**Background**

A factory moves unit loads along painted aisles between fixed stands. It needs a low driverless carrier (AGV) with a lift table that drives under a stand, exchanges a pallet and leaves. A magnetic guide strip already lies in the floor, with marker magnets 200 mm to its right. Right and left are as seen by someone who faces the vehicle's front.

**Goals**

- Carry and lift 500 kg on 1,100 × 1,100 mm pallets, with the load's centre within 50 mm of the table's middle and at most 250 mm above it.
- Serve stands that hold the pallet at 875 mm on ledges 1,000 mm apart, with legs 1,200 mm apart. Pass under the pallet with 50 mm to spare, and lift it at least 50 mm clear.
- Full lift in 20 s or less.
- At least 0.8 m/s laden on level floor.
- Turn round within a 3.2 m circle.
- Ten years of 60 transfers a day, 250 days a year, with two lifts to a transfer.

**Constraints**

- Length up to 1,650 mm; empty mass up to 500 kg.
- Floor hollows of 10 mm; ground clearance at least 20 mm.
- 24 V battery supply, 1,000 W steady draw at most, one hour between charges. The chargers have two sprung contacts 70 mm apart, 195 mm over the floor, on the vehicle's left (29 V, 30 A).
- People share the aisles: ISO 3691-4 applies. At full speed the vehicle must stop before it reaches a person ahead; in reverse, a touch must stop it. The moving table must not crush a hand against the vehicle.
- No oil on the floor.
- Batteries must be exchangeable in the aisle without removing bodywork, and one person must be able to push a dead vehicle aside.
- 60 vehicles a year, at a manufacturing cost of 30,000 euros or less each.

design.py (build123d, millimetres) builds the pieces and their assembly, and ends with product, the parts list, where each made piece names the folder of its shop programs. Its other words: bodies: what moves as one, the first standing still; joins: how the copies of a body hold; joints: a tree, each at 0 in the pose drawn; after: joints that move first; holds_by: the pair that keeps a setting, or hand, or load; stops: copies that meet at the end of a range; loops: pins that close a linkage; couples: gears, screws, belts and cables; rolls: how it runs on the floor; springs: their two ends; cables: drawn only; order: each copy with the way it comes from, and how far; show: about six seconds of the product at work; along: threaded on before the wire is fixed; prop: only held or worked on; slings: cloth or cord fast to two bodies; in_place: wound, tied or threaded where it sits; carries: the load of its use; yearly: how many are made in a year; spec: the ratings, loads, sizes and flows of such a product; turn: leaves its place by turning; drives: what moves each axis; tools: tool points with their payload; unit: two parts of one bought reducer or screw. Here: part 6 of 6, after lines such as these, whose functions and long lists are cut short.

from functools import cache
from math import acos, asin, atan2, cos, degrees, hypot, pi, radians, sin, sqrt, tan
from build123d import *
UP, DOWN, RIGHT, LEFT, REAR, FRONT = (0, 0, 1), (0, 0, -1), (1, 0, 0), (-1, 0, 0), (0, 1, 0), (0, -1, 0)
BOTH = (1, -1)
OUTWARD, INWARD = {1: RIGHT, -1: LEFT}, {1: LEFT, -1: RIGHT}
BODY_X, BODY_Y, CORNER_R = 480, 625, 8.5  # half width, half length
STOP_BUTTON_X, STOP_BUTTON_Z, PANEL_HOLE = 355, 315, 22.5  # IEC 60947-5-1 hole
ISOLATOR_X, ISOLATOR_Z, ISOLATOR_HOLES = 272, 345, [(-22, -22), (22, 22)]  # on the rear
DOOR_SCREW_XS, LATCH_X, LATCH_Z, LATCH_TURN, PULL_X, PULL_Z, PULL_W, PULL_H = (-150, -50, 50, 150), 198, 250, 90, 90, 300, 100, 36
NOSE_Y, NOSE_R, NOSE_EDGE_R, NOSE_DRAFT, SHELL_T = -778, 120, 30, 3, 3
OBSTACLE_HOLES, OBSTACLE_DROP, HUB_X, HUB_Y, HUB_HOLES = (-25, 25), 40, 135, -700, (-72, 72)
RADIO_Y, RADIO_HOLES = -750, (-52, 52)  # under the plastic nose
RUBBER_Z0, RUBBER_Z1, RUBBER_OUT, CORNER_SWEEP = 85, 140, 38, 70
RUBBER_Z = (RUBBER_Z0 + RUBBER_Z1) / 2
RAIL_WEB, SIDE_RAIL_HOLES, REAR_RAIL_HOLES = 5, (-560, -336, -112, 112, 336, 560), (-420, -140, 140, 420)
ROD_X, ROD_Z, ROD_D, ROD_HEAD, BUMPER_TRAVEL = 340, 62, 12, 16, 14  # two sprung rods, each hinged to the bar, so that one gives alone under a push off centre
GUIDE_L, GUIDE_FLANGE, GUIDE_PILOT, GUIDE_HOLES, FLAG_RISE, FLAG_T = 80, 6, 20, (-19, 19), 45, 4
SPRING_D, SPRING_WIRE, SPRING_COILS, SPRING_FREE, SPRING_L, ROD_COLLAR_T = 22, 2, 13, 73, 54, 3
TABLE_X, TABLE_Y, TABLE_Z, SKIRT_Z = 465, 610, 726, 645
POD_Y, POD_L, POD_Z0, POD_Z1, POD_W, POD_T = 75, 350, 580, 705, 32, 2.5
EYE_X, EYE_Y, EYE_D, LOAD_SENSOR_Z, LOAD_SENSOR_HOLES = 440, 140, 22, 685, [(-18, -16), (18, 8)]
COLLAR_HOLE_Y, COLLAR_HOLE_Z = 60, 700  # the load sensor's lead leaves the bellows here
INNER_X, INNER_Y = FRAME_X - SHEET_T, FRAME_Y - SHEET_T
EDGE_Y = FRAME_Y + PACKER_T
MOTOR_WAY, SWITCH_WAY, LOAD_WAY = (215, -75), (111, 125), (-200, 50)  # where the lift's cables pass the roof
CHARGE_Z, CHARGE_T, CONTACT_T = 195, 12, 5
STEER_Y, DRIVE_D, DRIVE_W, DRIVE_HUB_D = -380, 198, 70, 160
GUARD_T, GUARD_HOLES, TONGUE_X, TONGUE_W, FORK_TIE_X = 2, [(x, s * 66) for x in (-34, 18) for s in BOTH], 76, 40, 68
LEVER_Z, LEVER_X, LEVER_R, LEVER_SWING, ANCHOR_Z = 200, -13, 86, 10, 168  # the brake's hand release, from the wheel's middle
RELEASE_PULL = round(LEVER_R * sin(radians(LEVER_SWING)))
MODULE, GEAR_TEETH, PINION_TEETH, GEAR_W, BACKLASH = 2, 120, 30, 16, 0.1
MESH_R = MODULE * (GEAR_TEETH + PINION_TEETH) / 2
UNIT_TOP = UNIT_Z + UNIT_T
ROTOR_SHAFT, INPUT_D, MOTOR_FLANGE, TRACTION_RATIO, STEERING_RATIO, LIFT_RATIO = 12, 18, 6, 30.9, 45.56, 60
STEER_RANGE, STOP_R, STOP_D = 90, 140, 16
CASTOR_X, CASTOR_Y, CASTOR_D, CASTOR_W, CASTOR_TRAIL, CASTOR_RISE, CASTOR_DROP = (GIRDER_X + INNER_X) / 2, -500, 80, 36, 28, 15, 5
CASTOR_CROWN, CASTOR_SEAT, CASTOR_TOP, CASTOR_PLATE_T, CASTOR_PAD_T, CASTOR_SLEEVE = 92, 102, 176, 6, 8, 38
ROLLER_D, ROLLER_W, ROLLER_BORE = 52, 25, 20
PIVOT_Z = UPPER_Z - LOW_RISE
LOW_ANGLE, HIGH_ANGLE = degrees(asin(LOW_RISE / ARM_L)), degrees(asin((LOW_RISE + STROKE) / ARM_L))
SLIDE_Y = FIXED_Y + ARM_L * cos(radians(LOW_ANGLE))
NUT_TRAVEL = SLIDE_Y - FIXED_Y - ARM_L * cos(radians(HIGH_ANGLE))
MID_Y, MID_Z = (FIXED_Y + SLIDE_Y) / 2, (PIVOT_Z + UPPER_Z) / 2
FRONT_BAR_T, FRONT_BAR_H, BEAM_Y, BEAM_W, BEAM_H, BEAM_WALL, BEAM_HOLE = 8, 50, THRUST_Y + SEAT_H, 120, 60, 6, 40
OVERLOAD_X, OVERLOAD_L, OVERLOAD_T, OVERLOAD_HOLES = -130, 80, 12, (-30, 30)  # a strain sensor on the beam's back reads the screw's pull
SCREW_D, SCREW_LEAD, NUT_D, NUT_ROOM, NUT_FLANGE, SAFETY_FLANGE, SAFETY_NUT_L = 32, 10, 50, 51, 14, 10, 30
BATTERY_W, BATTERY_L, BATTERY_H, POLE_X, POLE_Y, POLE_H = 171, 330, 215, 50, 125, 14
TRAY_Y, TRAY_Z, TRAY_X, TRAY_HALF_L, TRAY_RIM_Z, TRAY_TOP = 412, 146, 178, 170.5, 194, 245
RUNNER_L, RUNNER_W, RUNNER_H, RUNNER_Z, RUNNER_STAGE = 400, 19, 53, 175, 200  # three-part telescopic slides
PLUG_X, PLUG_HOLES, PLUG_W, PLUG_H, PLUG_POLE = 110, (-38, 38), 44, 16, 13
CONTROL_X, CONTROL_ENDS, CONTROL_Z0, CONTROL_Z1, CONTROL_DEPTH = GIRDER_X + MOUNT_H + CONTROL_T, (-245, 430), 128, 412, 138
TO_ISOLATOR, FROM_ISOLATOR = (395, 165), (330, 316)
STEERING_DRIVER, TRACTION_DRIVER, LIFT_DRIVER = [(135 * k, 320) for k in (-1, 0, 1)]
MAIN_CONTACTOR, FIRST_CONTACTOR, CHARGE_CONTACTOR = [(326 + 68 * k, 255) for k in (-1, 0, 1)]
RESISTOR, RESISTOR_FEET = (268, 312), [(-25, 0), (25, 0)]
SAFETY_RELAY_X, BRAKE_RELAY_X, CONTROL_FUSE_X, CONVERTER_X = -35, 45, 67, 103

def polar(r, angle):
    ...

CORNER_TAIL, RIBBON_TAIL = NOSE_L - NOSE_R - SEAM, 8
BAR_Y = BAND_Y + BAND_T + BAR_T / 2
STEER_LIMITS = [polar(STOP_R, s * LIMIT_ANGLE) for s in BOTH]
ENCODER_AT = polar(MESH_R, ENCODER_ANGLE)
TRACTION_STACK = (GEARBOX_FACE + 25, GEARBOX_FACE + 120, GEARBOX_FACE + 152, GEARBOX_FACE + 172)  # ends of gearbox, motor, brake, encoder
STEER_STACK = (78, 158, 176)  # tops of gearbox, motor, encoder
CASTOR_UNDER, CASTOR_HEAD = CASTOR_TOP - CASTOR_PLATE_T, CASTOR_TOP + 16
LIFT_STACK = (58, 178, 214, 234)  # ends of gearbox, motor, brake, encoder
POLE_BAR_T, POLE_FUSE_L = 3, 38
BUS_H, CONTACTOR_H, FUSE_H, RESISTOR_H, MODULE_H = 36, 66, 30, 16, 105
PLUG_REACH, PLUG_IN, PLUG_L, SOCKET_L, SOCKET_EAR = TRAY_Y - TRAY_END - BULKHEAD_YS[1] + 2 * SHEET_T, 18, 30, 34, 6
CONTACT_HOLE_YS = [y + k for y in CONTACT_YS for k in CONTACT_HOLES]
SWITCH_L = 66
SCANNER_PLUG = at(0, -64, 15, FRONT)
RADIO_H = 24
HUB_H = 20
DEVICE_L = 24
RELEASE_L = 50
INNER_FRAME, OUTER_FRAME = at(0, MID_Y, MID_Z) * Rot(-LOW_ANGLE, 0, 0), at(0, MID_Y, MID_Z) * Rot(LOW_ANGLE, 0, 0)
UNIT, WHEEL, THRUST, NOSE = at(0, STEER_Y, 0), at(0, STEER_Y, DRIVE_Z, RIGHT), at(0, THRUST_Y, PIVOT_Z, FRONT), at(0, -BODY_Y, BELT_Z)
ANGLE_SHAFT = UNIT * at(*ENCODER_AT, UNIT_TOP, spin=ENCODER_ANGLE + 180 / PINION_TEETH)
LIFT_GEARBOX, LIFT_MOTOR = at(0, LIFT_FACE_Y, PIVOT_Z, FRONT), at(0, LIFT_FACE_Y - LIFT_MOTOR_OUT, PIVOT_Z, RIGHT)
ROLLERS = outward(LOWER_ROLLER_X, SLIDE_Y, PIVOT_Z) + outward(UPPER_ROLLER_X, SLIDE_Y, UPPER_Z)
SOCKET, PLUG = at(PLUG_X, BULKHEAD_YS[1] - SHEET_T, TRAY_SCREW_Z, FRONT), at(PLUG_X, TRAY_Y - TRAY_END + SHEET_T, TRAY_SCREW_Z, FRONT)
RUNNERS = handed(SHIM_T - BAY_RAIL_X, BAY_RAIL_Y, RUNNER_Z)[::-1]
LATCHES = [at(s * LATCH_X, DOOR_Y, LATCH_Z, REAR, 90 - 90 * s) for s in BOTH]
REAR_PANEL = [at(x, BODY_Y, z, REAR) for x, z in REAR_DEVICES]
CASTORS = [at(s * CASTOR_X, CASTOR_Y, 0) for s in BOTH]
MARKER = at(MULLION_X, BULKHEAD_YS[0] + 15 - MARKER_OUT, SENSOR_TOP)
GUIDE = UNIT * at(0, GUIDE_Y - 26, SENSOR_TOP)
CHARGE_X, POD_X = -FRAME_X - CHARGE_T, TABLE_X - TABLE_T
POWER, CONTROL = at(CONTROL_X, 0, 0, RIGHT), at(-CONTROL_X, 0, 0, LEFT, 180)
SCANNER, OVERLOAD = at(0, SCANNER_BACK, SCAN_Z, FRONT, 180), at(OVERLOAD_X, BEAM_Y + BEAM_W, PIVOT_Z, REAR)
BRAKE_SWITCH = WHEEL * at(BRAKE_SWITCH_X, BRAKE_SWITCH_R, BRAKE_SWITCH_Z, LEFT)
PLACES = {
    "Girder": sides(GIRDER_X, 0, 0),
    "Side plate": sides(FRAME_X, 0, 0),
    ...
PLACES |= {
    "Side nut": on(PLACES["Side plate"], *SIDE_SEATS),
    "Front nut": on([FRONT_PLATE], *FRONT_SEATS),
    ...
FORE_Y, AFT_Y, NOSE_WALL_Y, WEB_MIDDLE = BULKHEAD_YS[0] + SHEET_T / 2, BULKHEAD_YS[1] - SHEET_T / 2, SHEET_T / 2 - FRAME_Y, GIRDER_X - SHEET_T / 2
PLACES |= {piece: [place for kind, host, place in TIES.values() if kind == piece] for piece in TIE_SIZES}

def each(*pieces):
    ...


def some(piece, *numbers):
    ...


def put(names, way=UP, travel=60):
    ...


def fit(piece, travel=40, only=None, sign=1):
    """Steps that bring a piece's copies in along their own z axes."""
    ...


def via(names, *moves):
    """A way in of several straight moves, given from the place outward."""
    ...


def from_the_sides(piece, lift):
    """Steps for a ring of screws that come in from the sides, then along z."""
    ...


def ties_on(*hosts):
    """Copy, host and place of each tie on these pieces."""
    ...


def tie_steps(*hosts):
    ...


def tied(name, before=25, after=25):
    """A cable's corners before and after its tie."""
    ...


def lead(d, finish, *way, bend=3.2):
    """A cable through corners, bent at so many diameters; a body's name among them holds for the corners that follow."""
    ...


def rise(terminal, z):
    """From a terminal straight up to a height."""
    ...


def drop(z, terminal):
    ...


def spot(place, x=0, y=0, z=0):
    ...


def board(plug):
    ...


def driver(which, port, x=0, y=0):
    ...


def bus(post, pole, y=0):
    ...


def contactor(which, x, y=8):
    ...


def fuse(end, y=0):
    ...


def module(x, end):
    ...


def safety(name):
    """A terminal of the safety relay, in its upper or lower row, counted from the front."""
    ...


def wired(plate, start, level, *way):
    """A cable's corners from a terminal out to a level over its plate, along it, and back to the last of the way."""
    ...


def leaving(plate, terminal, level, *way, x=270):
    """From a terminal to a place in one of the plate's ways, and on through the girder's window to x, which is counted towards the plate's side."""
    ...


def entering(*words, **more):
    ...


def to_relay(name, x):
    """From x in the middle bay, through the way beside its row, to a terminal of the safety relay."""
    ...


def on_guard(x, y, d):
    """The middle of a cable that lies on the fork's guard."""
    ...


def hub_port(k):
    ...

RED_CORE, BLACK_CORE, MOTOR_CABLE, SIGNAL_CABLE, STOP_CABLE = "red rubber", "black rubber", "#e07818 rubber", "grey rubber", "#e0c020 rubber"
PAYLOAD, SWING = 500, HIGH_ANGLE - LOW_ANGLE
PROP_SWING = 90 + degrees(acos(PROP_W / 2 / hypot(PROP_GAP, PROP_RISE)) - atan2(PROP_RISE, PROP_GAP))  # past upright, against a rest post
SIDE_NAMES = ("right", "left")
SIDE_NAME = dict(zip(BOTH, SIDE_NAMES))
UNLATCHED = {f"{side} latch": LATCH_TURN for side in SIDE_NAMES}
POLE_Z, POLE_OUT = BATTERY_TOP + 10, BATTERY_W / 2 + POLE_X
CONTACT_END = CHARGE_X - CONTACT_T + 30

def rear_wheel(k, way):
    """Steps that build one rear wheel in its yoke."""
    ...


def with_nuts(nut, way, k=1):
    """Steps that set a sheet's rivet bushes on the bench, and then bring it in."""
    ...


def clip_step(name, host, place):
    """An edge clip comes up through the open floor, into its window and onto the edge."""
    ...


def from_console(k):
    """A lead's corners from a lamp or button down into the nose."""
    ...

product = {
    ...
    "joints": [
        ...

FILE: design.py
        *[joint for side, place in zip(SIDE_NAMES, CASTORS) for joint in (
            {"name": f"{side} castor spring", "type": "slide", "on": "frame", "moves": f"{side} castor stem", "at": spot(place, z=CASTOR_UNDER), "axis": UP, "range": [-CASTOR_DROP, CASTOR_RISE]},
            {"name": f"{side} castor swivel", "type": "hinge", "on": f"{side} castor stem", "moves": f"{side} castor fork", "at": spot(place, z=CASTOR_CROWN + 4), "axis": UP},
            {"name": f"{side} castor", "type": "hinge", "on": f"{side} castor fork", "moves": f"{side} castor wheel", "at": spot(place, 0, CASTOR_TRAIL, CASTOR_D / 2), "axis": RIGHT})],
        # The drawer unplugs itself in its first 18 mm, and stands 400 mm out, where the batteries lift clear.
        *[{"name": f"{side} latch", "type": "hinge", "on": "drawer", "moves": f"{side} latch", "at": spot(place, z=-6), "axis": REAR, "range": [0, LATCH_TURN], "holds_by": [f"Latch housing-{k}", f"Latch cam-{k}"]}
          for k, (side, place) in enumerate(zip(SIDE_NAMES, LATCHES), 1)],
        *[{"name": body, "type": "slide", "on": carrier, "moves": body, "at": spot(RUNNERS[k], 8), "axis": REAR, "range": [0, RUNNER_STAGE], "after": UNLATCHED | first}
          for carrier, body, k, first in (("frame", "right runner", 0, {}), ("right runner", "drawer", 0, {}), ("frame", "left runner", 1, {"drawer": RUNNER_STAGE}))],
        # The knob on the rear opens the traction brake without power; the empty vehicle then pushes with about 130 N. Until the lever is home again, its switch keeps every drive off.
        {"name": "release", "type": "slide", "on": "frame", "moves": "release knob", "at": spot(REAR_PANEL[4], z=-5), "axis": REAR, "range": [0, RELEASE_PULL], "holds_by": ["Release sleeve-1", "Release knob-1"]},
        {"name": "brake lever", "type": "hinge", "on": "fork", "moves": "brake lever", "at": spot(WHEEL, z=LEVER_Z), "axis": FRONT, "range": [0, LEVER_SWING]},
    ],
    "loops": [
        {"between": ["inner arms", "crosshead"], "at": [0, SLIDE_Y, PIVOT_Z], "axis": RIGHT},
        {"between": ["table", "roller 3"], "at": spot(ROLLERS[2], z=ROLLER_W / 2), "axis": RIGHT, "type": "slot", "along": REAR},
        {"between": ["bumper", "left rod"], "at": [-ROD_X, BAR_Y, ROD_Z], "axis": UP, "type": "slot", "along": RIGHT},
    ],
    "couples": [
        {"follows": "screw", "drive": "lift", "ratio": 360 / SCREW_LEAD, "between": ["Ball screw-1", "Ball nut-1"], "unit": True},
        {"follows": "steering pinion", "drive": "steering", "ratio": -GEAR_TEETH / PINION_TEETH, "between": ["Steering pinion-1", "Steering gear-1"]},
        {"follows": "encoder pinion", "drive": "steering", "ratio": -GEAR_TEETH / PINION_TEETH, "between": ["Encoder pinion-1", "Steering gear-1"]},
        {"follows": "traction rotor", "drive": "traction", "ratio": TRACTION_RATIO, "between": ["Traction input-1", "Traction flange-1"], "unit": True},
        {"follows": "steering rotor", "drive": "steering pinion", "ratio": STEERING_RATIO, "between": ["Steering input-1", "Steering shaft-1"], "unit": True},
        {"follows": "lift rotor", "drive": "screw", "ratio": LIFT_RATIO, "between": ["Lift input-1", "Lift shaft-1"], "unit": True},
        {"follows": "brake lever", "drive": "release", "ratio": LEVER_SWING / RELEASE_PULL, "cable": True},
    ],
    "stops": [
        {"joint": "lift", "at": 0, "between": ["Upper track-1", "Buffer-1"]},
        {"joint": "lift", "at": NUT_TRAVEL, "between": ["Crosshead-1", "Stop bar-1"]},
        {"joint": "prop", "at": 0, "between": ["Prop-1", "Right angle-1"]},
        {"joint": "prop", "at": PROP_SWING, "between": ["Prop-1", "Rest post-1"]},
        *[{"joint": f"{side} rod", "at": end, "between": pair} for k, side in enumerate(SIDE_NAMES, 1)
          for end, pair in ((0, [f"Bumper flag-{k}", "Front plate-1"]), (BUMPER_TRAVEL, [f"Bumper rod-{k}", f"Bumper guide-{k}"]))],
        *[{"joint": f"{side} castor spring", "at": end, "between": [f"Castor stem-{k}", f"Castor housing-{k}"]} for k, side in enumerate(SIDE_NAMES, 1) for end in (-CASTOR_DROP, CASTOR_RISE)],
        {"joint": "drawer", "at": 0, "between": ["Battery door-1", "Rear plate-1"]},
        {"joint": "drawer", "at": RUNNER_STAGE, "between": ["Inner runner-1", "Middle runner-1"]},
        *[{"joint": joint, "at": end, "between": pair} for joint, travel, pair in (
            *[(f"{side} latch", LATCH_TURN, [f"Latch cam-{k}", f"Latch housing-{k}"]) for k, side in enumerate(SIDE_NAMES, 1)],
            *[(f"{side} runner", RUNNER_STAGE, [f"Middle runner-{k}", f"Outer runner-{k}"]) for k, side in enumerate(SIDE_NAMES, 1)],
            ("release", RELEASE_PULL, ["Release knob-1", "Release sleeve-1"]), ("brake lever", LEVER_SWING, ["Brake lever-1", "Traction brake-1"])) for end in (0, travel)],
    ],
    "drives": [
        # 1.36 N m x 30.9 x 0.7 at the wheel; rolling at full load asks 18 N m, and 180 N m takes 140 A, for 2 s; then the driver folds back to 23 A, and watches the thermistor
        {"joint": "traction", "by": ["Traction motor-1", "Traction rotor-1"], "rated": 29.5, "peak": 180, "speed": 544, "brake": True},
        # 0.64 N m x 45.56 x 0.75 x 4 x 0.95, and 16 A at the peak; turning the standing wheel at full load asks 50 to 75 N m
        {"joint": "steering", "by": ["Steering motor-1", "Steering rotor-1"], "rated": 82, "peak": 130, "speed": 99},
        # 1.59 N m x 60 x 0.8 = 76 N m on a 10 mm lead at 80 %; 300 mm of table in 15 s. The table sinks by its weight: the driver lets the screw push down with 3 kN at most.
        {"joint": "lift", "by": ["Lift motor-1", "Lift rotor-1"], "rated": 38000, "peak": 45000, "speed": 8.3, "brake": True},
    ],
    "tools": [{"on": "Table-1", "at": [0, 0, TABLE_Z], "payload_kg": PAYLOAD}],
    "rolls": {"along": FRONT, "wheels": [["traction", "Drive tyre-1"], ["right wheel", "Rear tyre-1"], ["left wheel", "Rear tyre-2"], ["right castor", "Castor wheel-1"], ["left castor", "Castor wheel-2"]], "driven_by": "traction"},
    "slings": [["Bellows-1", "frame", "table"]],
    "springs": [{"copy": f"Bumper spring-{k}", "from": ["frame", spot(place)], "to": [f"{side} rod", spot(place, z=SPRING_L)]} for k, (side, place) in enumerate(zip(SIDE_NAMES, PLACES["Bumper spring"]), 1)]
               + [{"copy": f"Castor spring-{k}", "from": [f"{side} castor stem", spot(place, z=CASTOR_SEAT)], "to": ["frame", spot(place, z=CASTOR_UNDER)]} for k, (side, place) in enumerate(zip(SIDE_NAMES, CASTORS), 1)],
    "carries": [{"on": ["Facing-1"], "newtons": 9.81 * PAYLOAD}],

    # Battery rail, 24 V, 60 A steady, 187 A for 2 s, 16 mm2: batteries in series, 150 A pole fuse, drawer connector, 100 A slow fuse, isolator, two 200 A contactors in series, fused bus block, three drivers, which stop under 21 V.
    # The first contactor closes a second early, and charges the drivers' capacitors through the resistor across the main one.
    # Control rail, 24 V, 5 A: the converter, fed through a 10 A fuse from ahead of the contactors, supplies safety relay (with scanner, switches and coils, 1.4 A), brakes (2 A) and controller board (1 A), which supplies sensors, radio and lamps and makes its own 5 V.
    # Charging, 29 V, 30 A: plates, brass sleeves, charge contactor (board output; the converter runs down to 9 V), fuse, batteries.
    # Traction motor (23 A, 140 A peak, 80 A slow fuse), thermistor and brake (1 A): traction driver, one orange cable; its encoder: traction driver, grey cable, and on to the safety relay.
    # Lift motor (26 A, limited to 31 A) and brake (1 A): lift driver, one orange cable; its encoder: lift driver, grey cable, and on to the safety relay.
    # Steering motor (10 A, limited to 16 A) with its encoder: steering driver, one orange cable.
    # Drivers, guide sensor, angle encoder, radio (jobs and station interlock) and pendant (drive, steer, lift): RS-485 from the board. Marker and load sensor: one board input each.
    # Start button, radio, both obstacle sensors (RS-485), turn lamps and red lamps: sensor hub, one trunk to the board.
    # Into the safety relay, by yellow cables and past the board: safety scanner, brake switch, the angle encoder's safe channels, overload sensor, four stop buttons, bumper switches, edge switches (each corner in series with its side), lift and steering end switches,
    # reset button, key switch, the pendant's enabling switch, and the mirror contacts of contactors and brake relay. The board only sends it a heartbeat, and reads its state.
    # Out of it: both contactors, each driver's safe torque off, and the brake relay, whose contacts lie in the supply of both brakes. Any one of the three stops a drive; the brakes close even while a motor generates.
    # While the brake switch doesn't see the release lever at home, the relay can't be reset, and the contactors stay open, on automatic and on manual.
    # Stopping, laden, from 0.94 m/s: 0.16 s of delay and 1.45 m/s2 make 455 mm. The safety scanner sweeps 78 degrees to each side, 95 mm over the floor, from 78 mm behind the band; its protective field reaches 750 mm past the band.
    # The obstacle sensors in the nose's slots only make the board slow down, from 1500 mm.
    # The safety relay holds the speed to 0.09 m/s in reverse, with the table up, and while the field is drawn in for docking: with 0.08 s from switch to brake that stops in 10 mm.
    # The band gives 12.5 after its switch, and the rear edge 16; the isolator's handle lies 18.5 behind the place where that edge trips.
    # In turns the relay swings the field with the steering angle, and holds speed x sine of that angle under 0.061 m/s, so that no corner or flank moves sideways faster than 0.09 m/s, which its edge can stop.
    # Overload: the relay stops the lift when the screw pulls more than 7 kN / tangent of the arms' angle, which is 1.25 times table and payload at every height: 33 kN at the bottom, 11 kN at the top.
    # The board gives the lift driver the same curve as its current limit; after a trip the table can only be lowered.
    # With the key on manual and the enabling switch held, the pendant creeps off a pressed bumper or an end switch, and works the lift.
    # Each cable is drawn as one jacket for all its cores, without lugs and plugs
    "cables": [
        lead(8, BLACK_CORE, "drawer", (POLE_OUT - 10, TRAY_Y + POLE_Y, POLE_Z), (10 - POLE_OUT, TRAY_Y + POLE_Y, POLE_Z)),
        lead(8, RED_CORE, "drawer", (POLE_OUT, TRAY_Y - POLE_Y - POLE_FUSE_L, POLE_Z), (POLE_OUT, 222, POLE_Z), *drop(300, spot(PLUG, PLUG_POLE, 14, -19))),
        lead(8, BLACK_CORE, "drawer", (-POLE_OUT, TRAY_Y - POLE_Y - 10, POLE_Z), (-POLE_OUT, 236, POLE_Z), (-POLE_OUT, 236, 300), (40, 236, 300), *drop(300, spot(PLUG, -PLUG_POLE, 14, -19))),
        lead(8, RED_CORE, spot(SOCKET, PLUG_POLE, 0, SOCKET_L), spot(SOCKET, PLUG_POLE, 0, 103), *entering(POWER, fuse(-1), 68, (84, 179), x=190)),
        lead(8, BLACK_CORE, spot(SOCKET, -PLUG_POLE, 0, SOCKET_L), spot(SOCKET, -PLUG_POLE, 0, 62), (97, 105, 262), (200, 84, 262), *entering(POWER, bus(0, -1), 70, (200, 345), (200, 197), (84, 197), x=250)),
        lead(8, RED_CORE, *leaving(POWER, fuse(1, -4), 68, TO_ISOLATOR, x=ISOLATOR_X), (ISOLATOR_X, 450, ISOLATOR_Z - 15), (ISOLATOR_X, INNER_Y - 55, ISOLATOR_Z - 15)),
        lead(8, RED_CORE, (ISOLATOR_X, INNER_Y - 55, ISOLATOR_Z + 15), (ISOLATOR_X, 400, ISOLATOR_Z + 15), *entering(POWER, contactor(FIRST_CONTACTOR, 17), 106, FROM_ISOLATOR, x=ISOLATOR_X)),
        lead(8, RED_CORE, *wired(POWER, contactor(FIRST_CONTACTOR, -17), 116, contactor(MAIN_CONTACTOR, -17))),
        lead(8, RED_CORE, *wired(POWER, contactor(MAIN_CONTACTOR, 17), 104, bus(0, 1))),
        *[lead(2, RED_CORE, *[spot(POWER, *point) for point in (*rise((RESISTOR[0] + 12 * s, RESISTOR[1], RESISTOR_H), 71), (*contactor(MAIN_CONTACTOR, 17 * s, 17)[:2], 71))]) for s in BOTH],
        *[lead(d, finish, *wired(POWER, bus(post, pole), level, driver(which, "supply", y=5 * pole)))
          for which, post, d, level in ((LIFT_DRIVER, 1, 7, 114), (TRACTION_DRIVER, 2, 7, 123), (STEERING_DRIVER, 3, 4, 131)) for finish, pole in ((RED_CORE, 1), (BLACK_CORE, -1))],
        *[lead(7, finish, (CONTACT_END, y, CHARGE_Z), (-440, y, CHARGE_Z), (-380, y, 190), (-270, y, 190), *entering(POWER, *way, (y, 197)))
          for finish, y, way in ((RED_CORE, CONTACT_HOLE_YS[1], (contactor(CHARGE_CONTACTOR, 17), 126)), (BLACK_CORE, CONTACT_HOLE_YS[2], (bus(4, -1, -3), 84, (350, 329), (212, 329), (212, 210))))],
        lead(7, RED_CORE, *wired(POWER, contactor(CHARGE_CONTACTOR, -17), 101, fuse(1, 5))),
        lead(5, RED_CORE, *leaving(POWER, contactor(FIRST_CONTACTOR, 23.5), 135, (5, 177)), *entering(CONTROL, module(CONTROL_FUSE_X, -1), 122, (57, 168), x=-60)),
        lead(3, BLACK_CORE, *leaving(POWER, bus(4, -1, 4), 91, (385, 362), (190, 362), (190, 222), (-8, 222), (-8, 177)), *entering(CONTROL, module(CONVERTER_X + 19, -1), 115, (68, 168), x=-80)),
        lead(3, RED_CORE, *wired(CONTROL, module(CONTROL_FUSE_X, 1), 116, module(CONVERTER_X - 15, 1))),
        lead(4, SIGNAL_CABLE, *wired(CONTROL, module(CONVERTER_X, 1), 124, module(BRAKE_RELAY_X, 1))),
        lead(5, SIGNAL_CABLE, *wired(CONTROL, module(CONVERTER_X + 5, -1), 123, board("supply"))),
        lead(5, SIGNAL_CABLE, *wired(CONTROL, module(CONVERTER_X - 15, -1), 133, safety("supply"))),
        lead(4, STOP_CABLE, *wired(CONTROL, safety("brakes"), 125, module(BRAKE_RELAY_X + 7, -1))),
        lead(6, SIGNAL_CABLE, *wired(CONTROL, safety("board"), 131, (45, 240), (160, 240), board("safety"))),
        *[lead(5, STOP_CABLE, *leaving(POWER, contactor(which, 0, -19), level, way), *to_relay(name, 60))
          for name, which, level, way in (("first contactor", FIRST_CONTACTOR, 104, (44, 177)), ("main contactor", MAIN_CONTACTOR, 96, (56, 177)))],
        *[lead(5, STOP_CABLE, *leaving(POWER, driver(which, "safety", -6), 107, (x, 348), x=inboard), *to_relay(name, 150))
          for name, which, x, inboard in (("steering", STEERING_DRIVER, -82, 230), ("traction", TRACTION_DRIVER, -58, 250), ("lift", LIFT_DRIVER, 83, 250))],
        *[lead(4, STOP_CABLE, *leaving(POWER, driver(which, "safety", 6), level, (x, 348), x=220), (120, -way[0], z), (-230, -way[0], z), *entering(CONTROL, module(BRAKE_RELAY_X + pin, -1), 118, way, x=230))
          for which, level, x, z, pin, way in ((TRACTION_DRIVER, 105, 58, 336, 0, (46, 168)), (LIFT_DRIVER, 114, 70, 326, -7, (34, 168)))],
        lead(4, SIGNAL_CABLE, *leaving(POWER, contactor(CHARGE_CONTACTOR, 0, -19), 112, (32, 177), x=290), (230, 32, 150), (-100, -79, 150), *entering(CONTROL, board("charge"), 92, (79, 168), x=200)),
        lead(5, SIGNAL_CABLE, *leaving(POWER, driver(STEERING_DRIVER, "bus_in"), 107, (-82, 320)), (200, -105, 300), *entering(CONTROL, board("drivers"), 85, (90, 168), x=-100)),
        *[lead(5, SIGNAL_CABLE, *wired(POWER, driver(a, "bus_out"), 113, driver(b, "bus_in"))) for a, b in ((STEERING_DRIVER, TRACTION_DRIVER), (TRACTION_DRIVER, LIFT_DRIVER))],

        # Five cables twist over 420 mm between the bulkhead's clips and the fork's tie.
        lead(11, MOTOR_CABLE, *leaving(POWER, driver(TRACTION_DRIVER, "motor"), 126, (-71, 276), x=-12), *tied("traction", 52.5, FORE_Y - STEER_Y),
             "fork", on_guard(-12, 0, 11), on_guard(FORK_TIE_X, 0, 11), *drop(on_guard(0, 0, 11)[2], spot(WHEEL, 0, 64, TRACTION_STACK[0] + 45))),
        lead(5, SIGNAL_CABLE, *leaving(POWER, driver(TRACTION_DRIVER, "encoder"), 107, (-58, 302), x=6), *tied("encoder", 45, FORE_Y - STEER_Y - 13),
             "fork", on_guard(6, 13, 5), on_guard(100, 13, 5), (135, STEER_Y + 22, 175), *drop(175, spot(WHEEL, 0, 34, sum(TRACTION_STACK[2:]) / 2))),
        lead(5, SIGNAL_CABLE, *leaving(CONTROL, board("guide"), 64, (52, 180), x=140), *tied("guide", 50, FORE_Y - STEER_Y + 16), (10, STEER_Y - 16, tied("guide")[0][2]),
             "fork", on_guard(10, -16, 5), on_guard(90, -16, 5), (100, STEER_Y - 24, 175), *drop(150, spot(GUIDE, 72.5, 0, 8))),
        lead(4, STOP_CABLE, "fork", spot(BRAKE_SWITCH, z=SWITCH_L), spot(BRAKE_SWITCH, z=SWITCH_L + 16), (160, STEER_Y - 102, 196), (160, STEER_Y + 11, 196), (125, STEER_Y + 10, 196), on_guard(100, 8, 4), on_guard(22, 8, 4),
             "frame", *tied("brake switch", FORE_Y - STEER_Y - 8, 40), *to_relay("brake switch", 22)),
        lead(5, BLACK_CORE, "release knob", spot(REAR_PANEL[4], z=-38), "frame", spot(REAR_PANEL[4], z=-RELEASE_L), spot(REAR_PANEL[4], z=-160), tied(("release", 170), 110)[0], tied(("release", -170), after=110)[1], (-200, STEER_Y - 9.5, 345), (-26, STEER_Y - 9.5, 345),
             "fork", on_guard(-26, -9.5, 5), on_guard(100, -9.5, 5), spot(WHEEL, LEVER_X, LEVER_R, ANCHOR_Z - 25), spot(WHEEL, LEVER_X, LEVER_R, ANCHOR_Z + 5), "brake lever", spot(WHEEL, LEVER_X, LEVER_R, LEVER_Z - 3), bend=7),
        lead(7, MOTOR_CABLE, *leaving(POWER, driver(STEERING_DRIVER, "motor"), 114, (-80, 260), x=150), (130, -88, 310), *tied("steering", 35, 40), (240, -290, 381), (240, STEER_Y, 381), (MESH_R + 42, STEER_Y, UNIT_TOP + STEER_STACK[0] + 30)),
        lead(5, SIGNAL_CABLE, *rise(spot(ANGLE_SHAFT, z=64), 400), (-125, STEER_Y + ENCODER_AT[1], 400), *tied("angle", 50, 60), *entering(CONTROL, board("angle"), 71, (40, 180), x=125)),
        lead(4, STOP_CABLE, *rise((ENCODER_AT[0], STEER_Y + ENCODER_AT[1] + 12, UNIT_TOP + 52), 392), (-80, STEER_Y + ENCODER_AT[1] + 12, 392), *tied("safe angle", 50, 40), *to_relay("safe angle", -80)),
        lead(4, STOP_CABLE, *rise(spot(PLACES["Steering switch"][0], z=SWITCH_L), 350), (-95, STEER_Y + STEER_LIMITS[0][1], 350), *tied("steer_right", 30, 30), *to_relay("steer_right", -95)),
        lead(4, STOP_CABLE, *rise(spot(PLACES["Steering switch"][1], z=SWITCH_L), 358), (-110, STEER_Y + STEER_LIMITS[1][1], 358), (-110, -240, 358), *tied("steer_left", 30, 30), *to_relay("steer_left", -110)),
        lead(4, SIGNAL_CABLE, *rise(spot(MARKER, 40, 0, 8), 275), *tied("marker", 30, 20), (100, -100, 230), *entering(CONTROL, board("marker"), 50, (75, 191), x=-40)),

        lead(10, MOTOR_CABLE, *leaving(POWER, driver(LIFT_DRIVER, "motor"), 123, (70, 276), x=180), (180, -40, 320), (MOTOR_WAY[0] - 3, MOTOR_WAY[1] - 2, 375), (MOTOR_WAY[0] - 3, MOTOR_WAY[1] - 2, 575), *drop(575, spot(LIFT_MOTOR, 0, 62, LIFT_STACK[1] - 30))),
        lead(5, SIGNAL_CABLE, *leaving(POWER, driver(LIFT_DRIVER, "encoder"), 107, (83, 302), x=240), (205, -30, 330), (MOTOR_WAY[0] + 4, MOTOR_WAY[1] + 4, 385), (MOTOR_WAY[0] + 4, MOTOR_WAY[1] + 4, 525), *drop(525, spot(LIFT_MOTOR, 0, 34, sum(LIFT_STACK[2:]) / 2))),
        *[lead(4, STOP_CABLE, *rise(spot(place, z=SWITCH_L), 578), (tied(name)[0][0], place.position.Y - 40, 578), (tied(name)[0][0], 200, 530), *tied(name, 530 - PIVOT_Z, 20),
               (SWITCH_WAY[0] + x, SWITCH_WAY[1] + x, 425), (SWITCH_WAY[0] + x, SWITCH_WAY[1] + x, 387 + x), (SWITCH_WAY[0] + x, -safety(name)[0], 387 + x), *to_relay(name, 40))
          for place, x, name in zip(PLACES["Lift switch"], (-4, 4), ("lift_low", "lift_high"))],
        lead(4, STOP_CABLE, spot(OVERLOAD, -OVERLOAD_L / 2 - 8, 0, OVERLOAD_T / 2), spot(OVERLOAD, -OVERLOAD_L / 2 - 24, 0, OVERLOAD_T / 2), (-194, 134, 420), (LOAD_WAY[0] + 6, LOAD_WAY[1], 420), *to_relay("overload", LOAD_WAY[0] + 6)),
        lead(4, SIGNAL_CABLE, "table", *rise((POD_X - POD_T - 14, EYE_Y, LOAD_SENSOR_Z - 33), 630), (443.5, COLLAR_HOLE_Y, 630), (443.5, COLLAR_HOLE_Y, COLLAR_HOLE_Z),
             (365, COLLAR_HOLE_Y, COLLAR_HOLE_Z), *tied("load on table", 40, 450), tied(("load on rib", 2), 90)[0], tied(("load on rib", 1), after=50)[1],
             "inner arms", spot(INNER_FRAME, -200, -415, 27), spot(INNER_FRAME, -210, -370, 30), tied(("load on arm", -1), 40)[0], tied(("load on arm", 1), after=40)[1],
             spot(INNER_FRAME, -210, 300, 27), spot(INNER_FRAME, -210, 300, -45),
             "frame", *tied("load", 70, BEAM_Y + 90 - LOAD_WAY[1]), (*LOAD_WAY, 388), (LOAD_WAY[0], -63, 388), *entering(CONTROL, board("load"), 57, (63, 191), x=-LOAD_WAY[0])),

        lead(8, SIGNAL_CABLE, (HUB_X, HUB_Y + 35, RUBBER_Z1 + HUB_H / 2), (HUB_X, -638, RUBBER_Z1 + HUB_H / 2), (HUB_X - 70, -638, 185), (-70, -638, 185), (-140, -655, 185), *tied("trunk in nose", 33, 62), (-262, -480, 185), (-262, -300, 185),
             tied("trunk", 60)[0], *entering(CONTROL, board("nose"), 40, (88, 192), x=-tied("trunk")[0][0])),
        lead(4, SIGNAL_CABLE, *rise((HUB_X + 30, RADIO_Y, RUBBER_Z1 + RADIO_H + 8), 195), *drop(195, hub_port(6))),
        *[lead(4, SIGNAL_CABLE, *rise(spot(place, z=-DEVICE_L), 200), (s * 220, -676, 200), *drop(200, hub_port(port))) for s, place, port in zip(BOTH, PLACES["Turn lamp"], (7, 1))],
        *[lead(4, SIGNAL_CABLE, *from_console(k), *drop(z, hub_port(port))) for k, port, z in ((0, 2, 200), (1, 4, 208), (2, 3, 212))],
        *[lead(4, SIGNAL_CABLE, spot(place, 0, -OBSTACLE_DROP, -12), spot(place, 0, -OBSTACLE_DROP, -28), (s * 215, -660, 175), *way, *drop(186, hub_port(port)))
          for s, place, way, port in zip(BOTH, PLACES["Obstacle sensor"], ([], [(-100, -712, 186)]), (5, 0))],
        lead(4, STOP_CABLE, *from_console(3), (*from_console(3)[-1][:2], 215), *tied("reset in nose", 28, 62), (-268, -480, 215), (-268, -300, 215), *tied("reset", 60, 40), *to_relay("reset", -240)),
        lead(5, STOP_CABLE, spot(SCANNER * SCANNER_PLUG, z=12), spot(SCANNER * SCANNER_PLUG, z=60), (-170, -690, 231), *tied("scanner in nose", 28, 62), (-268, -480, 235), (-268, -300, 235), *tied("scanner", 60, 60), *to_relay("scanner", -225)),

        # The leads of two stop buttons pass between a plate and its girder.
        lead(5, STOP_CABLE, spot(PLACES["Stop button"][0], z=-45), (STOP_BUTTON_X, -480, STOP_BUTTON_Z), (STOP_BUTTON_X, -330, 350), *tied(("stop", 1), FORE_Y + 330, 15), (286, -85, 380), (286, -safety("right stop")[0], 380), (100, -safety("right stop")[0], 380), *to_relay("right stop", 60)),
        lead(5, STOP_CABLE, spot(PLACES["Stop button"][1], z=-45), (-STOP_BUTTON_X, -540, STOP_BUTTON_Z), (-319, -470, 350), (-319, -425, 350), *tied(("stop", -1), FORE_Y + 390, 60), *to_relay("left stop", -286)),
        lead(5, STOP_CABLE, spot(REAR_PANEL[0], z=-45), spot(REAR_PANEL[0], z=-85), (319, 470, 350), (319, 425, 350), *tied(("rear stop", 1), 390 - AFT_Y, 40), *to_relay("right rear stop", 270)),
        lead(5, STOP_CABLE, spot(REAR_PANEL[1], z=-45), spot(REAR_PANEL[1], z=-200), *tied(("rear stop", -1), 170, 40), *to_relay("left rear stop", -286)),
        lead(5, STOP_CABLE, spot(REAR_PANEL[2], z=-45), spot(REAR_PANEL[2], z=-200), *tied("key", 170, 40), *to_relay("key", -286)),
        lead(5, STOP_CABLE, spot(REAR_PANEL[3], 3, 0, -DEVICE_L), spot(REAR_PANEL[3], 3, 0, -200), *tied("enable", 130, 40), *to_relay("enable", -265)),
        lead(5, SIGNAL_CABLE, spot(REAR_PANEL[3], -3, 0, -DEVICE_L), spot(REAR_PANEL[3], -3, 0, -80), (-422, 420, 200), *tied("pendant", 100, 40), (-286, 60, 170), *entering(CONTROL, board("pendant"), 78, (4, 176), x=286)),
        *[lead(4, STOP_CABLE, spot(place, z=SWITCH_L), (s * ROD_X, -715, ROD_Z + FLAG_RISE), (s * 250, -715, ROD_Z + FLAG_RISE), (s * 185, -655, ROD_Z + FLAG_RISE), *tied(("bumper in nose", s), NOSE_WALL_Y + 655, 30),
               (s * 282, -540, 165), (s * 282, -260, 165), *tied(("bumper", s), 35, 40), *to_relay(f"{SIDE_NAME[s]} bumper", s * 270)) for s, place in zip(BOTH, PLACES["Bumper switch"])],
        *[lead(4, STOP_CABLE, spot(place), (s * 420, 0, RUBBER_Z), *tied(("edge", s), 30, 30), *way, *to_relay(f"{SIDE_NAME[s]} edge", x))
          for s, place, way, x in zip(BOTH, PLACES["Side edge switch"], ([(-100, 67, 86)], []), (-100, -260))],
        *[lead(2, STOP_CABLE, *[(s * (BODY_X + x), y, RUBBER_Z + 4 * core) for x, y in ((2.5, NOSE_Y + NOSE_R + RIBBON_TAIL), (2.5, -644), (4.5, -632), (4.5, -600))]) for s in BOTH for core in BOTH],
        lead(4, STOP_CABLE, (0, EDGE_Y + RAIL_WEB, RUBBER_Z), (0, 585, RUBBER_Z), (-262, 585, RUBBER_Z), (-262, 300, 200), *tied("rear edge", 40, 30), *to_relay("rear edge", -240)),
    ],
    "order": [
        # Frame
        put(["Girder-1"]), *with_nuts("Bulkhead nut", LEFT), *with_nuts("Bulkhead nut", LEFT, 2), put(each("Bridge angle"), LEFT), put(["Girder-2"], LEFT), put(each("Battery rail"), REAR),
        *[step for k, s in enumerate(BOTH, 1) for step in (put([f"Wheel pad-{k}", f"Castor pad-{k}"], OUTWARD[s]), *with_nuts("Side nut", OUTWARD[s], k))],
        *with_nuts("Front nut", FRONT), *with_nuts("Rear nut", REAR), put(["Nose shelf-1"], FRONT), put(["Apron-1"], FRONT, 170),
        *fit("Grommet", 10), *[put([name], LEFT, 15) if "base" in name else clip_step(name, host, place) for name, host, place in ties_on("Bulkhead", "Girder", "Front plate")],

        *rear_wheel(1, RIGHT), *rear_wheel(2, LEFT), *fit("Yoke bolt"),
        put(each("Castor housing", "Castor stem", "Castor spring", "Castor fork", "Castor wheel"), DOWN, 200), *fit("Castor screw", 170),
        {"group": "drive wheel", "steps": [put(["Drive hub-1"]), put(["Drive tyre-1"], LEFT, 80)]},
        {"group": "steering head", "steps": [
            put(["Unit plate-1"]), *fit("Unit dowel"), put(each("Slewing inner", "Slewing outer"), DOWN), *fit("Outer ring screw"),
            put(each("Steering gearbox", "Steering input", "Steering shaft"), UP, 70), *fit("Steering gearbox screw", 80),
            put(each("Steering motor", "Steering rotor")), *fit("Motor screw", 80, range(5, 9)),
            put(["Steering key-1"], (*polar(1, 180 / PINION_TEETH), 0), 10), put(["Steering pinion-1"], DOWN), put(["Pinion washer-1"], DOWN), *fit("Pinion screw"),
            put(each("Angle encoder", "Angle shaft")), *fit("Encoder screw"), put(["Encoder pinion-1"], DOWN), *fit("Pinion set screw", 15),
            put(each("Steering stop"), DOWN), *fit("Steering stop screw"), *fit("Steering switch", 70), *fit("Steering switch nut")]},
        {"group": "drive unit", "steps": [
            put(["Fork plate-1"]), put(["Fork cheek-1"], DOWN), *fit("Gear dowel"), via(["Cable guard-1"], (0, 0, -5), (-130, 0, 0)), *fit("Guard screw"), {"put": ["Fork tie-1"], "in_place": "tied"}, put(["Steering gear-1"]),
            put(["Guide bracket-1"], DOWN), *fit("Guide bracket screw"), put(["Guide sensor-1"], DOWN), *fit("Guide sensor screw"),
            put(each("Traction gearbox", "Traction input", "Traction flange"), RIGHT, 130), *fit("Traction screw"),
            put(each("Traction motor", "Traction rotor", "Traction brake", "Brake lever", "Traction encoder"), RIGHT), *fit("Motor screw", 150, range(1, 5)),
            put(["Brake switch-1"], FRONT, 30), put(["Brake switch nut-1"], FRONT, 70), put(["@drive wheel"], LEFT, 120), *fit("Hub screw"), put(["@steering head"], UP, 80), *fit("Inner ring screw", 60)]},
        put(["@drive unit"], DOWN, 420), *fit("Unit bolt"),

        # Harness and battery drawer, while the frame is open
        {"group": "marker", "steps": [put(["Marker bracket-1"]), put(["Marker sensor-1"], DOWN), *fit("Marker sensor screw")]},
        put(["@marker"], DOWN, 100), via(each("Marker bracket screw"), (0, -60, 0), (0, 0, -130)),
        put(["Bay floor-1"], DOWN), *fit("Floor screw"), *fit("Floor nut", 15), *fit("Rubber mount", 180),
        *[via([f"Mount nut-{k}"], tuple(30 * v for v in place.z_axis.direction), (0, 0, 100 if k in (4, 6) else -400)) for k, place in enumerate(PLACES["Mount nut"], 1)],
        put(each("Battery socket", "Float bush"), FRONT, 40), *fit("Socket screw"), put(["Isolator-1"], FRONT), *fit("Isolator screw"),
        *fit("Runner shim", 10), *[via([f"{member} runner-{k}" for member in ("Outer", "Middle", "Inner")], (-40 * s, 0, 0), (0, 450, 0)) for k, s in enumerate(BOTH, 1)],
        *fit("Runner screw"), *fit("Runner washer", 15), *fit("Runner nut", 15),
        {"group": "tray", "steps": [put(["Battery tray-1"]), *fit("Tray nut", 10), put(["Battery plug-1"], REAR), *fit("Plug screw"), put(each("Tie rod")), *fit("Tie rod nut", 200)]},
        put(["@tray"], REAR, 480), *fit("Tray screw"), put(["Battery-1"], UP, 320), put(["Battery-2"], UP, 320), via(["Clamp bar-1"], (0, 0, 23), (0, 450, 0)), *fit("Clamp nut", 20),
        put(["Pole fuse-1"]), *fit("Pole screw"), put(each("Pole boot")),
        {"group": "door", "steps": [put(["Battery door-1"]), *fit("Door pull"), *[step for k in (1, 2) for step in (put([f"Latch housing-{k}"], REAR), put([f"Latch nut-{k}"], FRONT))]]},
        put(["@door"], REAR), *fit("Door screw"), via(each("Latch cam"), (0, -50, 0), (0, 0, 250)),
        {"group": "roof", "steps": [put(["Bay roof-1"]), *fit("Roof grommet", 10)]}, put(["@roof"]), *fit("Roof screw"),

        # Nose sensors and bumpers
        put(each("Sensor hub", "Radio")), *fit("Sensor hub screw"), *fit("Sensor hub nut", 15),
        *[step for k in (1, 2) for step in ({"group": f"stand {k}", "steps": [put([f"Sensor stand-{k}"]), *fit("Stand nut", 10, range(4 * k - 3, 4 * k + 1)), *fit("Obstacle sensor", only=(k,)), *fit("Obstacle sensor screw", only=(2 * k - 1, 2 * k))]}, put([f"@stand {k}"]))],
        {"group": "scanner", "steps": [put(["Scanner bracket-1"]), put(["Safety scanner-1"], FRONT), *fit("Scanner screw")]},
        put(["@scanner"], DOWN, 150), *fit("Scanner bracket screw"), *fit("Scanner bracket nut", 110),
        *fit("Stand screw", 15), via(each("Bumper switch"), (0, -20, 0), (0, 0, -120)), via(each("Bumper switch nut"), (0, -75, 0), (0, 0, -120)),
        *fit("Bumper guide", 20), *fit("Bumper guide screw"),
        {"group": "bumper bar", "steps": [put(["Bumper bar-1"]), put(each("Bumper rod"), REAR), *fit("Bumper pin", 50), put(each("Bumper spring"), REAR, 170)]}, put(["@bumper bar"], FRONT, 190),
        put(each("Bumper flag"), REAR, 20), via(each("Flag screw"), (0, 18, 0), (0, 0, -80)), put(["Front bumper-1"], FRONT, 160), *fit("Band screw"),
        put(["Rear packer-1"], REAR), put(["Rear rail-1"], REAR), *fit("Rear rail screw"), put(["Rear edge switch-1"], REAR), put(["Rear rubber-1"], RIGHT, 1050),
        put(["Right rail-1"], RIGHT), put(["Left rail-1"], LEFT), *fit("Rail screw"), put(["Side edge switch-1"], RIGHT), put(["Side edge switch-2"], LEFT),
        put(each("Side rubber"), FRONT, 1450), *[put([f"{piece}-{k}"], (s, -1, 0)) for piece in ("Corner switch", "Corner bumper") for k, s in enumerate(BOTH, 1)],

        # Lift, on a bench
        # Each arm gets its bosses and is bored alone; the struts are then welded in with ground bars through the bores.
        *[{"group": f"arm {k}", "steps": [put([arm]), *fit("Bush boss", only=bushed), *fit("Pin boss", only=pinned)]}
          for k, arm, bushed, pinned in ((1, "Arm-1", (1, 3, 5), ()), (2, "Arm-2", (2, 4, 6), ()), (3, "Outer arm-1", (7,), (1, 3)), (4, "Outer arm-2", (8,), (2, 4)))],
        {"group": "inner arms", "steps": [put(["@arm 1"]), put(each("Inner strut"), LEFT), put(["@arm 2"], LEFT), *fit("Bush", 20, range(1, 13)), *fit("Pivot shim", 10, range(1, 11)), *tie_steps("Arm")]},
        {"group": "scissor", "steps": [
            put(["@arm 3"]), put(each("Outer strut"), LEFT), put(["@arm 4"], LEFT), *fit("Bush", 20, range(13, 17)), *fit("Pivot shim", 10, range(11, 15)),
            {"put": ["@inner arms"], "turn": {"at": [0, MID_Y, MID_Z], "axis": LEFT, "angle": 90 - LOW_ANGLE}, "from": UP, "travel": 700},
            *fit("Centre pin", 100, sign=-1), *fit("Centre circlip", 10), put(["Crosshead-1"], REAR, 80), *fit("Lower axle", 130), *fit("Axle screw"),
            put(["Roller core-1", "Roller-1"], RIGHT), put(["Roller core-2", "Roller-2"], LEFT), *fit("Circlip", 10, (1, 2))]},
        *[{"group": f"table fork {k}", "steps": [put([f"Lug plate-{k}"]), put(some("Table lug", 2 * k - 1, 2 * k), DOWN)]} for k in (1, 2)],
        {"group": "table", "steps": [
            put(["Table-1"]), put(each("Table rib"), DOWN), put(each("Upper track"), DOWN), put(["@table fork 1"], DOWN, 120), put(["@table fork 2"], DOWN, 120), *fit("Lug washer", 100), *fit("Lug screw", 100),
            put(["Facing-1"]), *tie_steps("Table", "Table rib")]},
        {"group": "bellows", "steps": [put(["Bellows-1"]), put(["Lower flange-1"], DOWN), put(["Bellows flange-1"])]},
        {"group": "pod", "steps": [put(["Pod-1"]), *fit("Pod nut", 10), put(["Load sensor-1"], LEFT), *fit("Load sensor screw")]},
        {"group": "lift", "steps": [
            put(["Thrust beam-1"]), put(each("Tie bar"), FRONT), put(each("Motor lug")), put(["Front bar-1"], FRONT), put(["Right angle-1"], RIGHT), put(["Left angle-1"], LEFT),
            put(each("Lower track")), put(each("Rest post", "Base weld nut")), *fit("Buffer"),
            put(each("Stop bar"), REAR), *tie_steps("Thrust beam"), put(["Overload sensor-1"], REAR), *fit("Overload screw"),
            put(["Thrust seat-1"], FRONT, 20), put(["Thrust housing-1"], FRONT, 20), *fit("Housing washer"), *fit("Housing screw"),
            put(["Motor plate-1"], UP, 120), *fit("Motor plate washer"), *fit("Motor plate screw"),
            {**via(["@scissor"], (0, 100, 0), (0, 0, 250)), "turn": {"at": [0, SLIDE_Y, PIVOT_Z], "axis": LEFT, "angle": 6}},
            *fit("Pivot pin", 80, (1, 2), -1), put(some("Keeper", 1, 2), REAR, 20), *fit("Keeper screw", only=(1, 2, 3, 4)),
            put(each("Ball screw", "Ball nut", "Safety nut"), REAR, 640),
            *[put([f"Taper cup-{k}", f"Taper cone-{k}"], FRONT, 110) for k in (1, 2)], put(["Lock nut-1"], FRONT, 65), put(["Setting shim-1"], FRONT, 65), put(["Thrust cap-1"], FRONT, 65),
            via(each("Cap screw"), (0, -30, 0), (75, 0, -100)), *fit("Ball nut screw"),
            put(["Coupling key-1"], RIGHT, 10), via(["Coupling-1"], (0, -110, 0), (0, 0, -120)),
            {"group": "lift gearmotor", "steps": [
                put(each("Lift gearbox", "Lift input", "Lift shaft")), put(each("Lift motor", "Lift rotor", "Lift brake", "Lift encoder"), RIGHT), *fit("Lift motor screw", 180), put(["Coupling key-2"], RIGHT, 10)]},
            via(["@lift gearmotor"], (0, -53, 0), (0, 0, -150)), *fit("Lift gearbox screw", 30), *fit("Coupling set screw", 20),
            put(["Tail plate-1"], REAR, 30), *fit("Tail screw"),
            put(["Limit strip-1"], UP, 15), *fit("Strip screw", 15), *fit("Lift switch", 20), *fit("Lift switch nut", 60),
            put(["Prop-1"], UP, 40), put(["Shoulder screw-1"], RIGHT, 45), put(["Prop nut-1"], LEFT, 20),
            put(["@table"], UP, 150), *fit("Pivot pin", 80, (3, 4), -1), via(some("Keeper", 3, 4), (0, -100, 0), (0, 0, -300)), *fit("Keeper screw", only=(5, 6, 7, 8)),
            *[via(names, (0, 115, 0), (0, 0, -300)) for k in (3, 4) for names in ([f"Roller core-{k}", f"Roller-{k}"], [f"Pivot shim-{k + 12}"])],
            *[step for k, s in enumerate(BOTH, 1) for step in (via([f"Upper axle-{k}"], (-90 * s, 0, 0), (0, 115, 0), (0, 0, -300)), via([f"Circlip-{k + 2}"], (50 * s, 0, 0), (0, 0, -300)))],
            put(["@bellows"], DOWN, 330), *from_the_sides("Upper bellows screw", -100), via(["@pod"], (0, 0, -80), (100, 0, 0)), *fit("Pod screw")]},

        # Covers and lift go on
        *with_nuts("Deck nut", UP), *fit("Deck screw"), put(["@lift"], UP, 100), *fit("Base bolt"), *from_the_sides("Lower bellows screw", 12), put(["Panel-1"]), *fit("Panel screw"),
        # The two plates come up into the side bays, once the lift is bolted down. From then on each part on them is reached by taking off the side covers.
        {"group": "power", "steps": [
            put(["Power plate-1"]), *fit("Switchgear nut", 10), *fit("Way grommet", 10, (1, 2, 3)), *fit("Feed grommet", 10),
            put(each("Motor driver", "Steering driver", "Bus block", "Contactor", "Fuse", "Precharge resistor"), RIGHT, 150), *fit("Switchgear screw", 150)]},
        {"group": "controls", "steps": [
            put(["Control plate-1"]), *fit("Plate nut", 10), *fit("Standoff", 20, sign=-1), *fit("Way grommet", 10, (4, 5, 6)), put(["DIN rail-1"], LEFT, 150), *fit("DIN rail screw", 150),
            put(each("Converter", "Control fuse", "Brake relay", "Safety relay", "Controller board"), LEFT, 150), *fit("Board screw", 150)]},
        *[via([group], (2 * s, 0, 0), (0, 0, -CONTROL_Z1)) for group, s in zip(("@power", "@controls"), BOTH)], *fit("Mount screw", 160),
        {"group": "charging", "steps": [put(["Charging block-1"]), *fit("Contact sleeve"), *fit("Charging plate"), *fit("Contact screw"), *fit("Contact washer"), *fit("Contact nut")]},
        put(["@charging"], LEFT), *fit("Charging block screw"),
        {"group": "front cover", "steps": [put(["Blue front cover-1"]), *fit("Stop button", 60, (1, 2)), *fit("Stop button nut", 50)]},
        put(["@front cover"], FRONT), *fit("Front cover screw"),
        {"group": "nose", "steps": [put(["Console-1"]), *fit("Red lamp"), *fit("Push button"), *fit("Console nut", 25), put(["Nose-1"], DOWN), *fit("Turn lamp"), *fit("Turn lamp nut")]},
        via(["@nose"], (0, -4, 0), (0, 0, 22), (0, -200, 0)), *fit("Console washer"), *fit("Console screw"),
        {"group": "rear cover", "steps": [
            put(["Blue rear cover-1"]), *fit("Stop button", 60, (3, 4)), put(each("Key switch", "Pendant socket", "Release sleeve", "Release knob"), REAR), *fit("Rear panel nut", 55)]},
        put(["@rear cover"], REAR), put(each("White rear cover"), REAR), put(["Blue side cover-1", "White side cover-1"], RIGHT), put(["Blue side cover-2", "Charging cover-1"], LEFT), *fit("Cover screw"),
        put(["Side hatch-1"], RIGHT), *fit("Hatch screw"),
    ],
    "show": [
        {"move": {"traction": 300}, "seconds": 1.2},
        {"move": {"lift": NUT_TRAVEL}, "seconds": 1.5},
        {"move": {"lift": 0}, "seconds": 1.4},
        {"move": {"steering": STEER_RANGE}, "seconds": 0.6},
        {"move": {"steering": 0}, "seconds": 0.6},
        {"move": {"traction": 0}, "seconds": 1.2},
        *[{"move": {"right rod": right * BUMPER_TRAVEL, "left rod": left * BUMPER_TRAVEL}, "seconds": 0.2} for right, left in ((1, 0), (0, 1), (0, 0))],
    ],
    "spec": {"grams": 360000, "size": [1478, 1032, 726], "volts": 24, "watts": 1000, "loads": [{"on": "Table-1", "newtons": 9.81 * PAYLOAD, "way": DOWN}]},
}
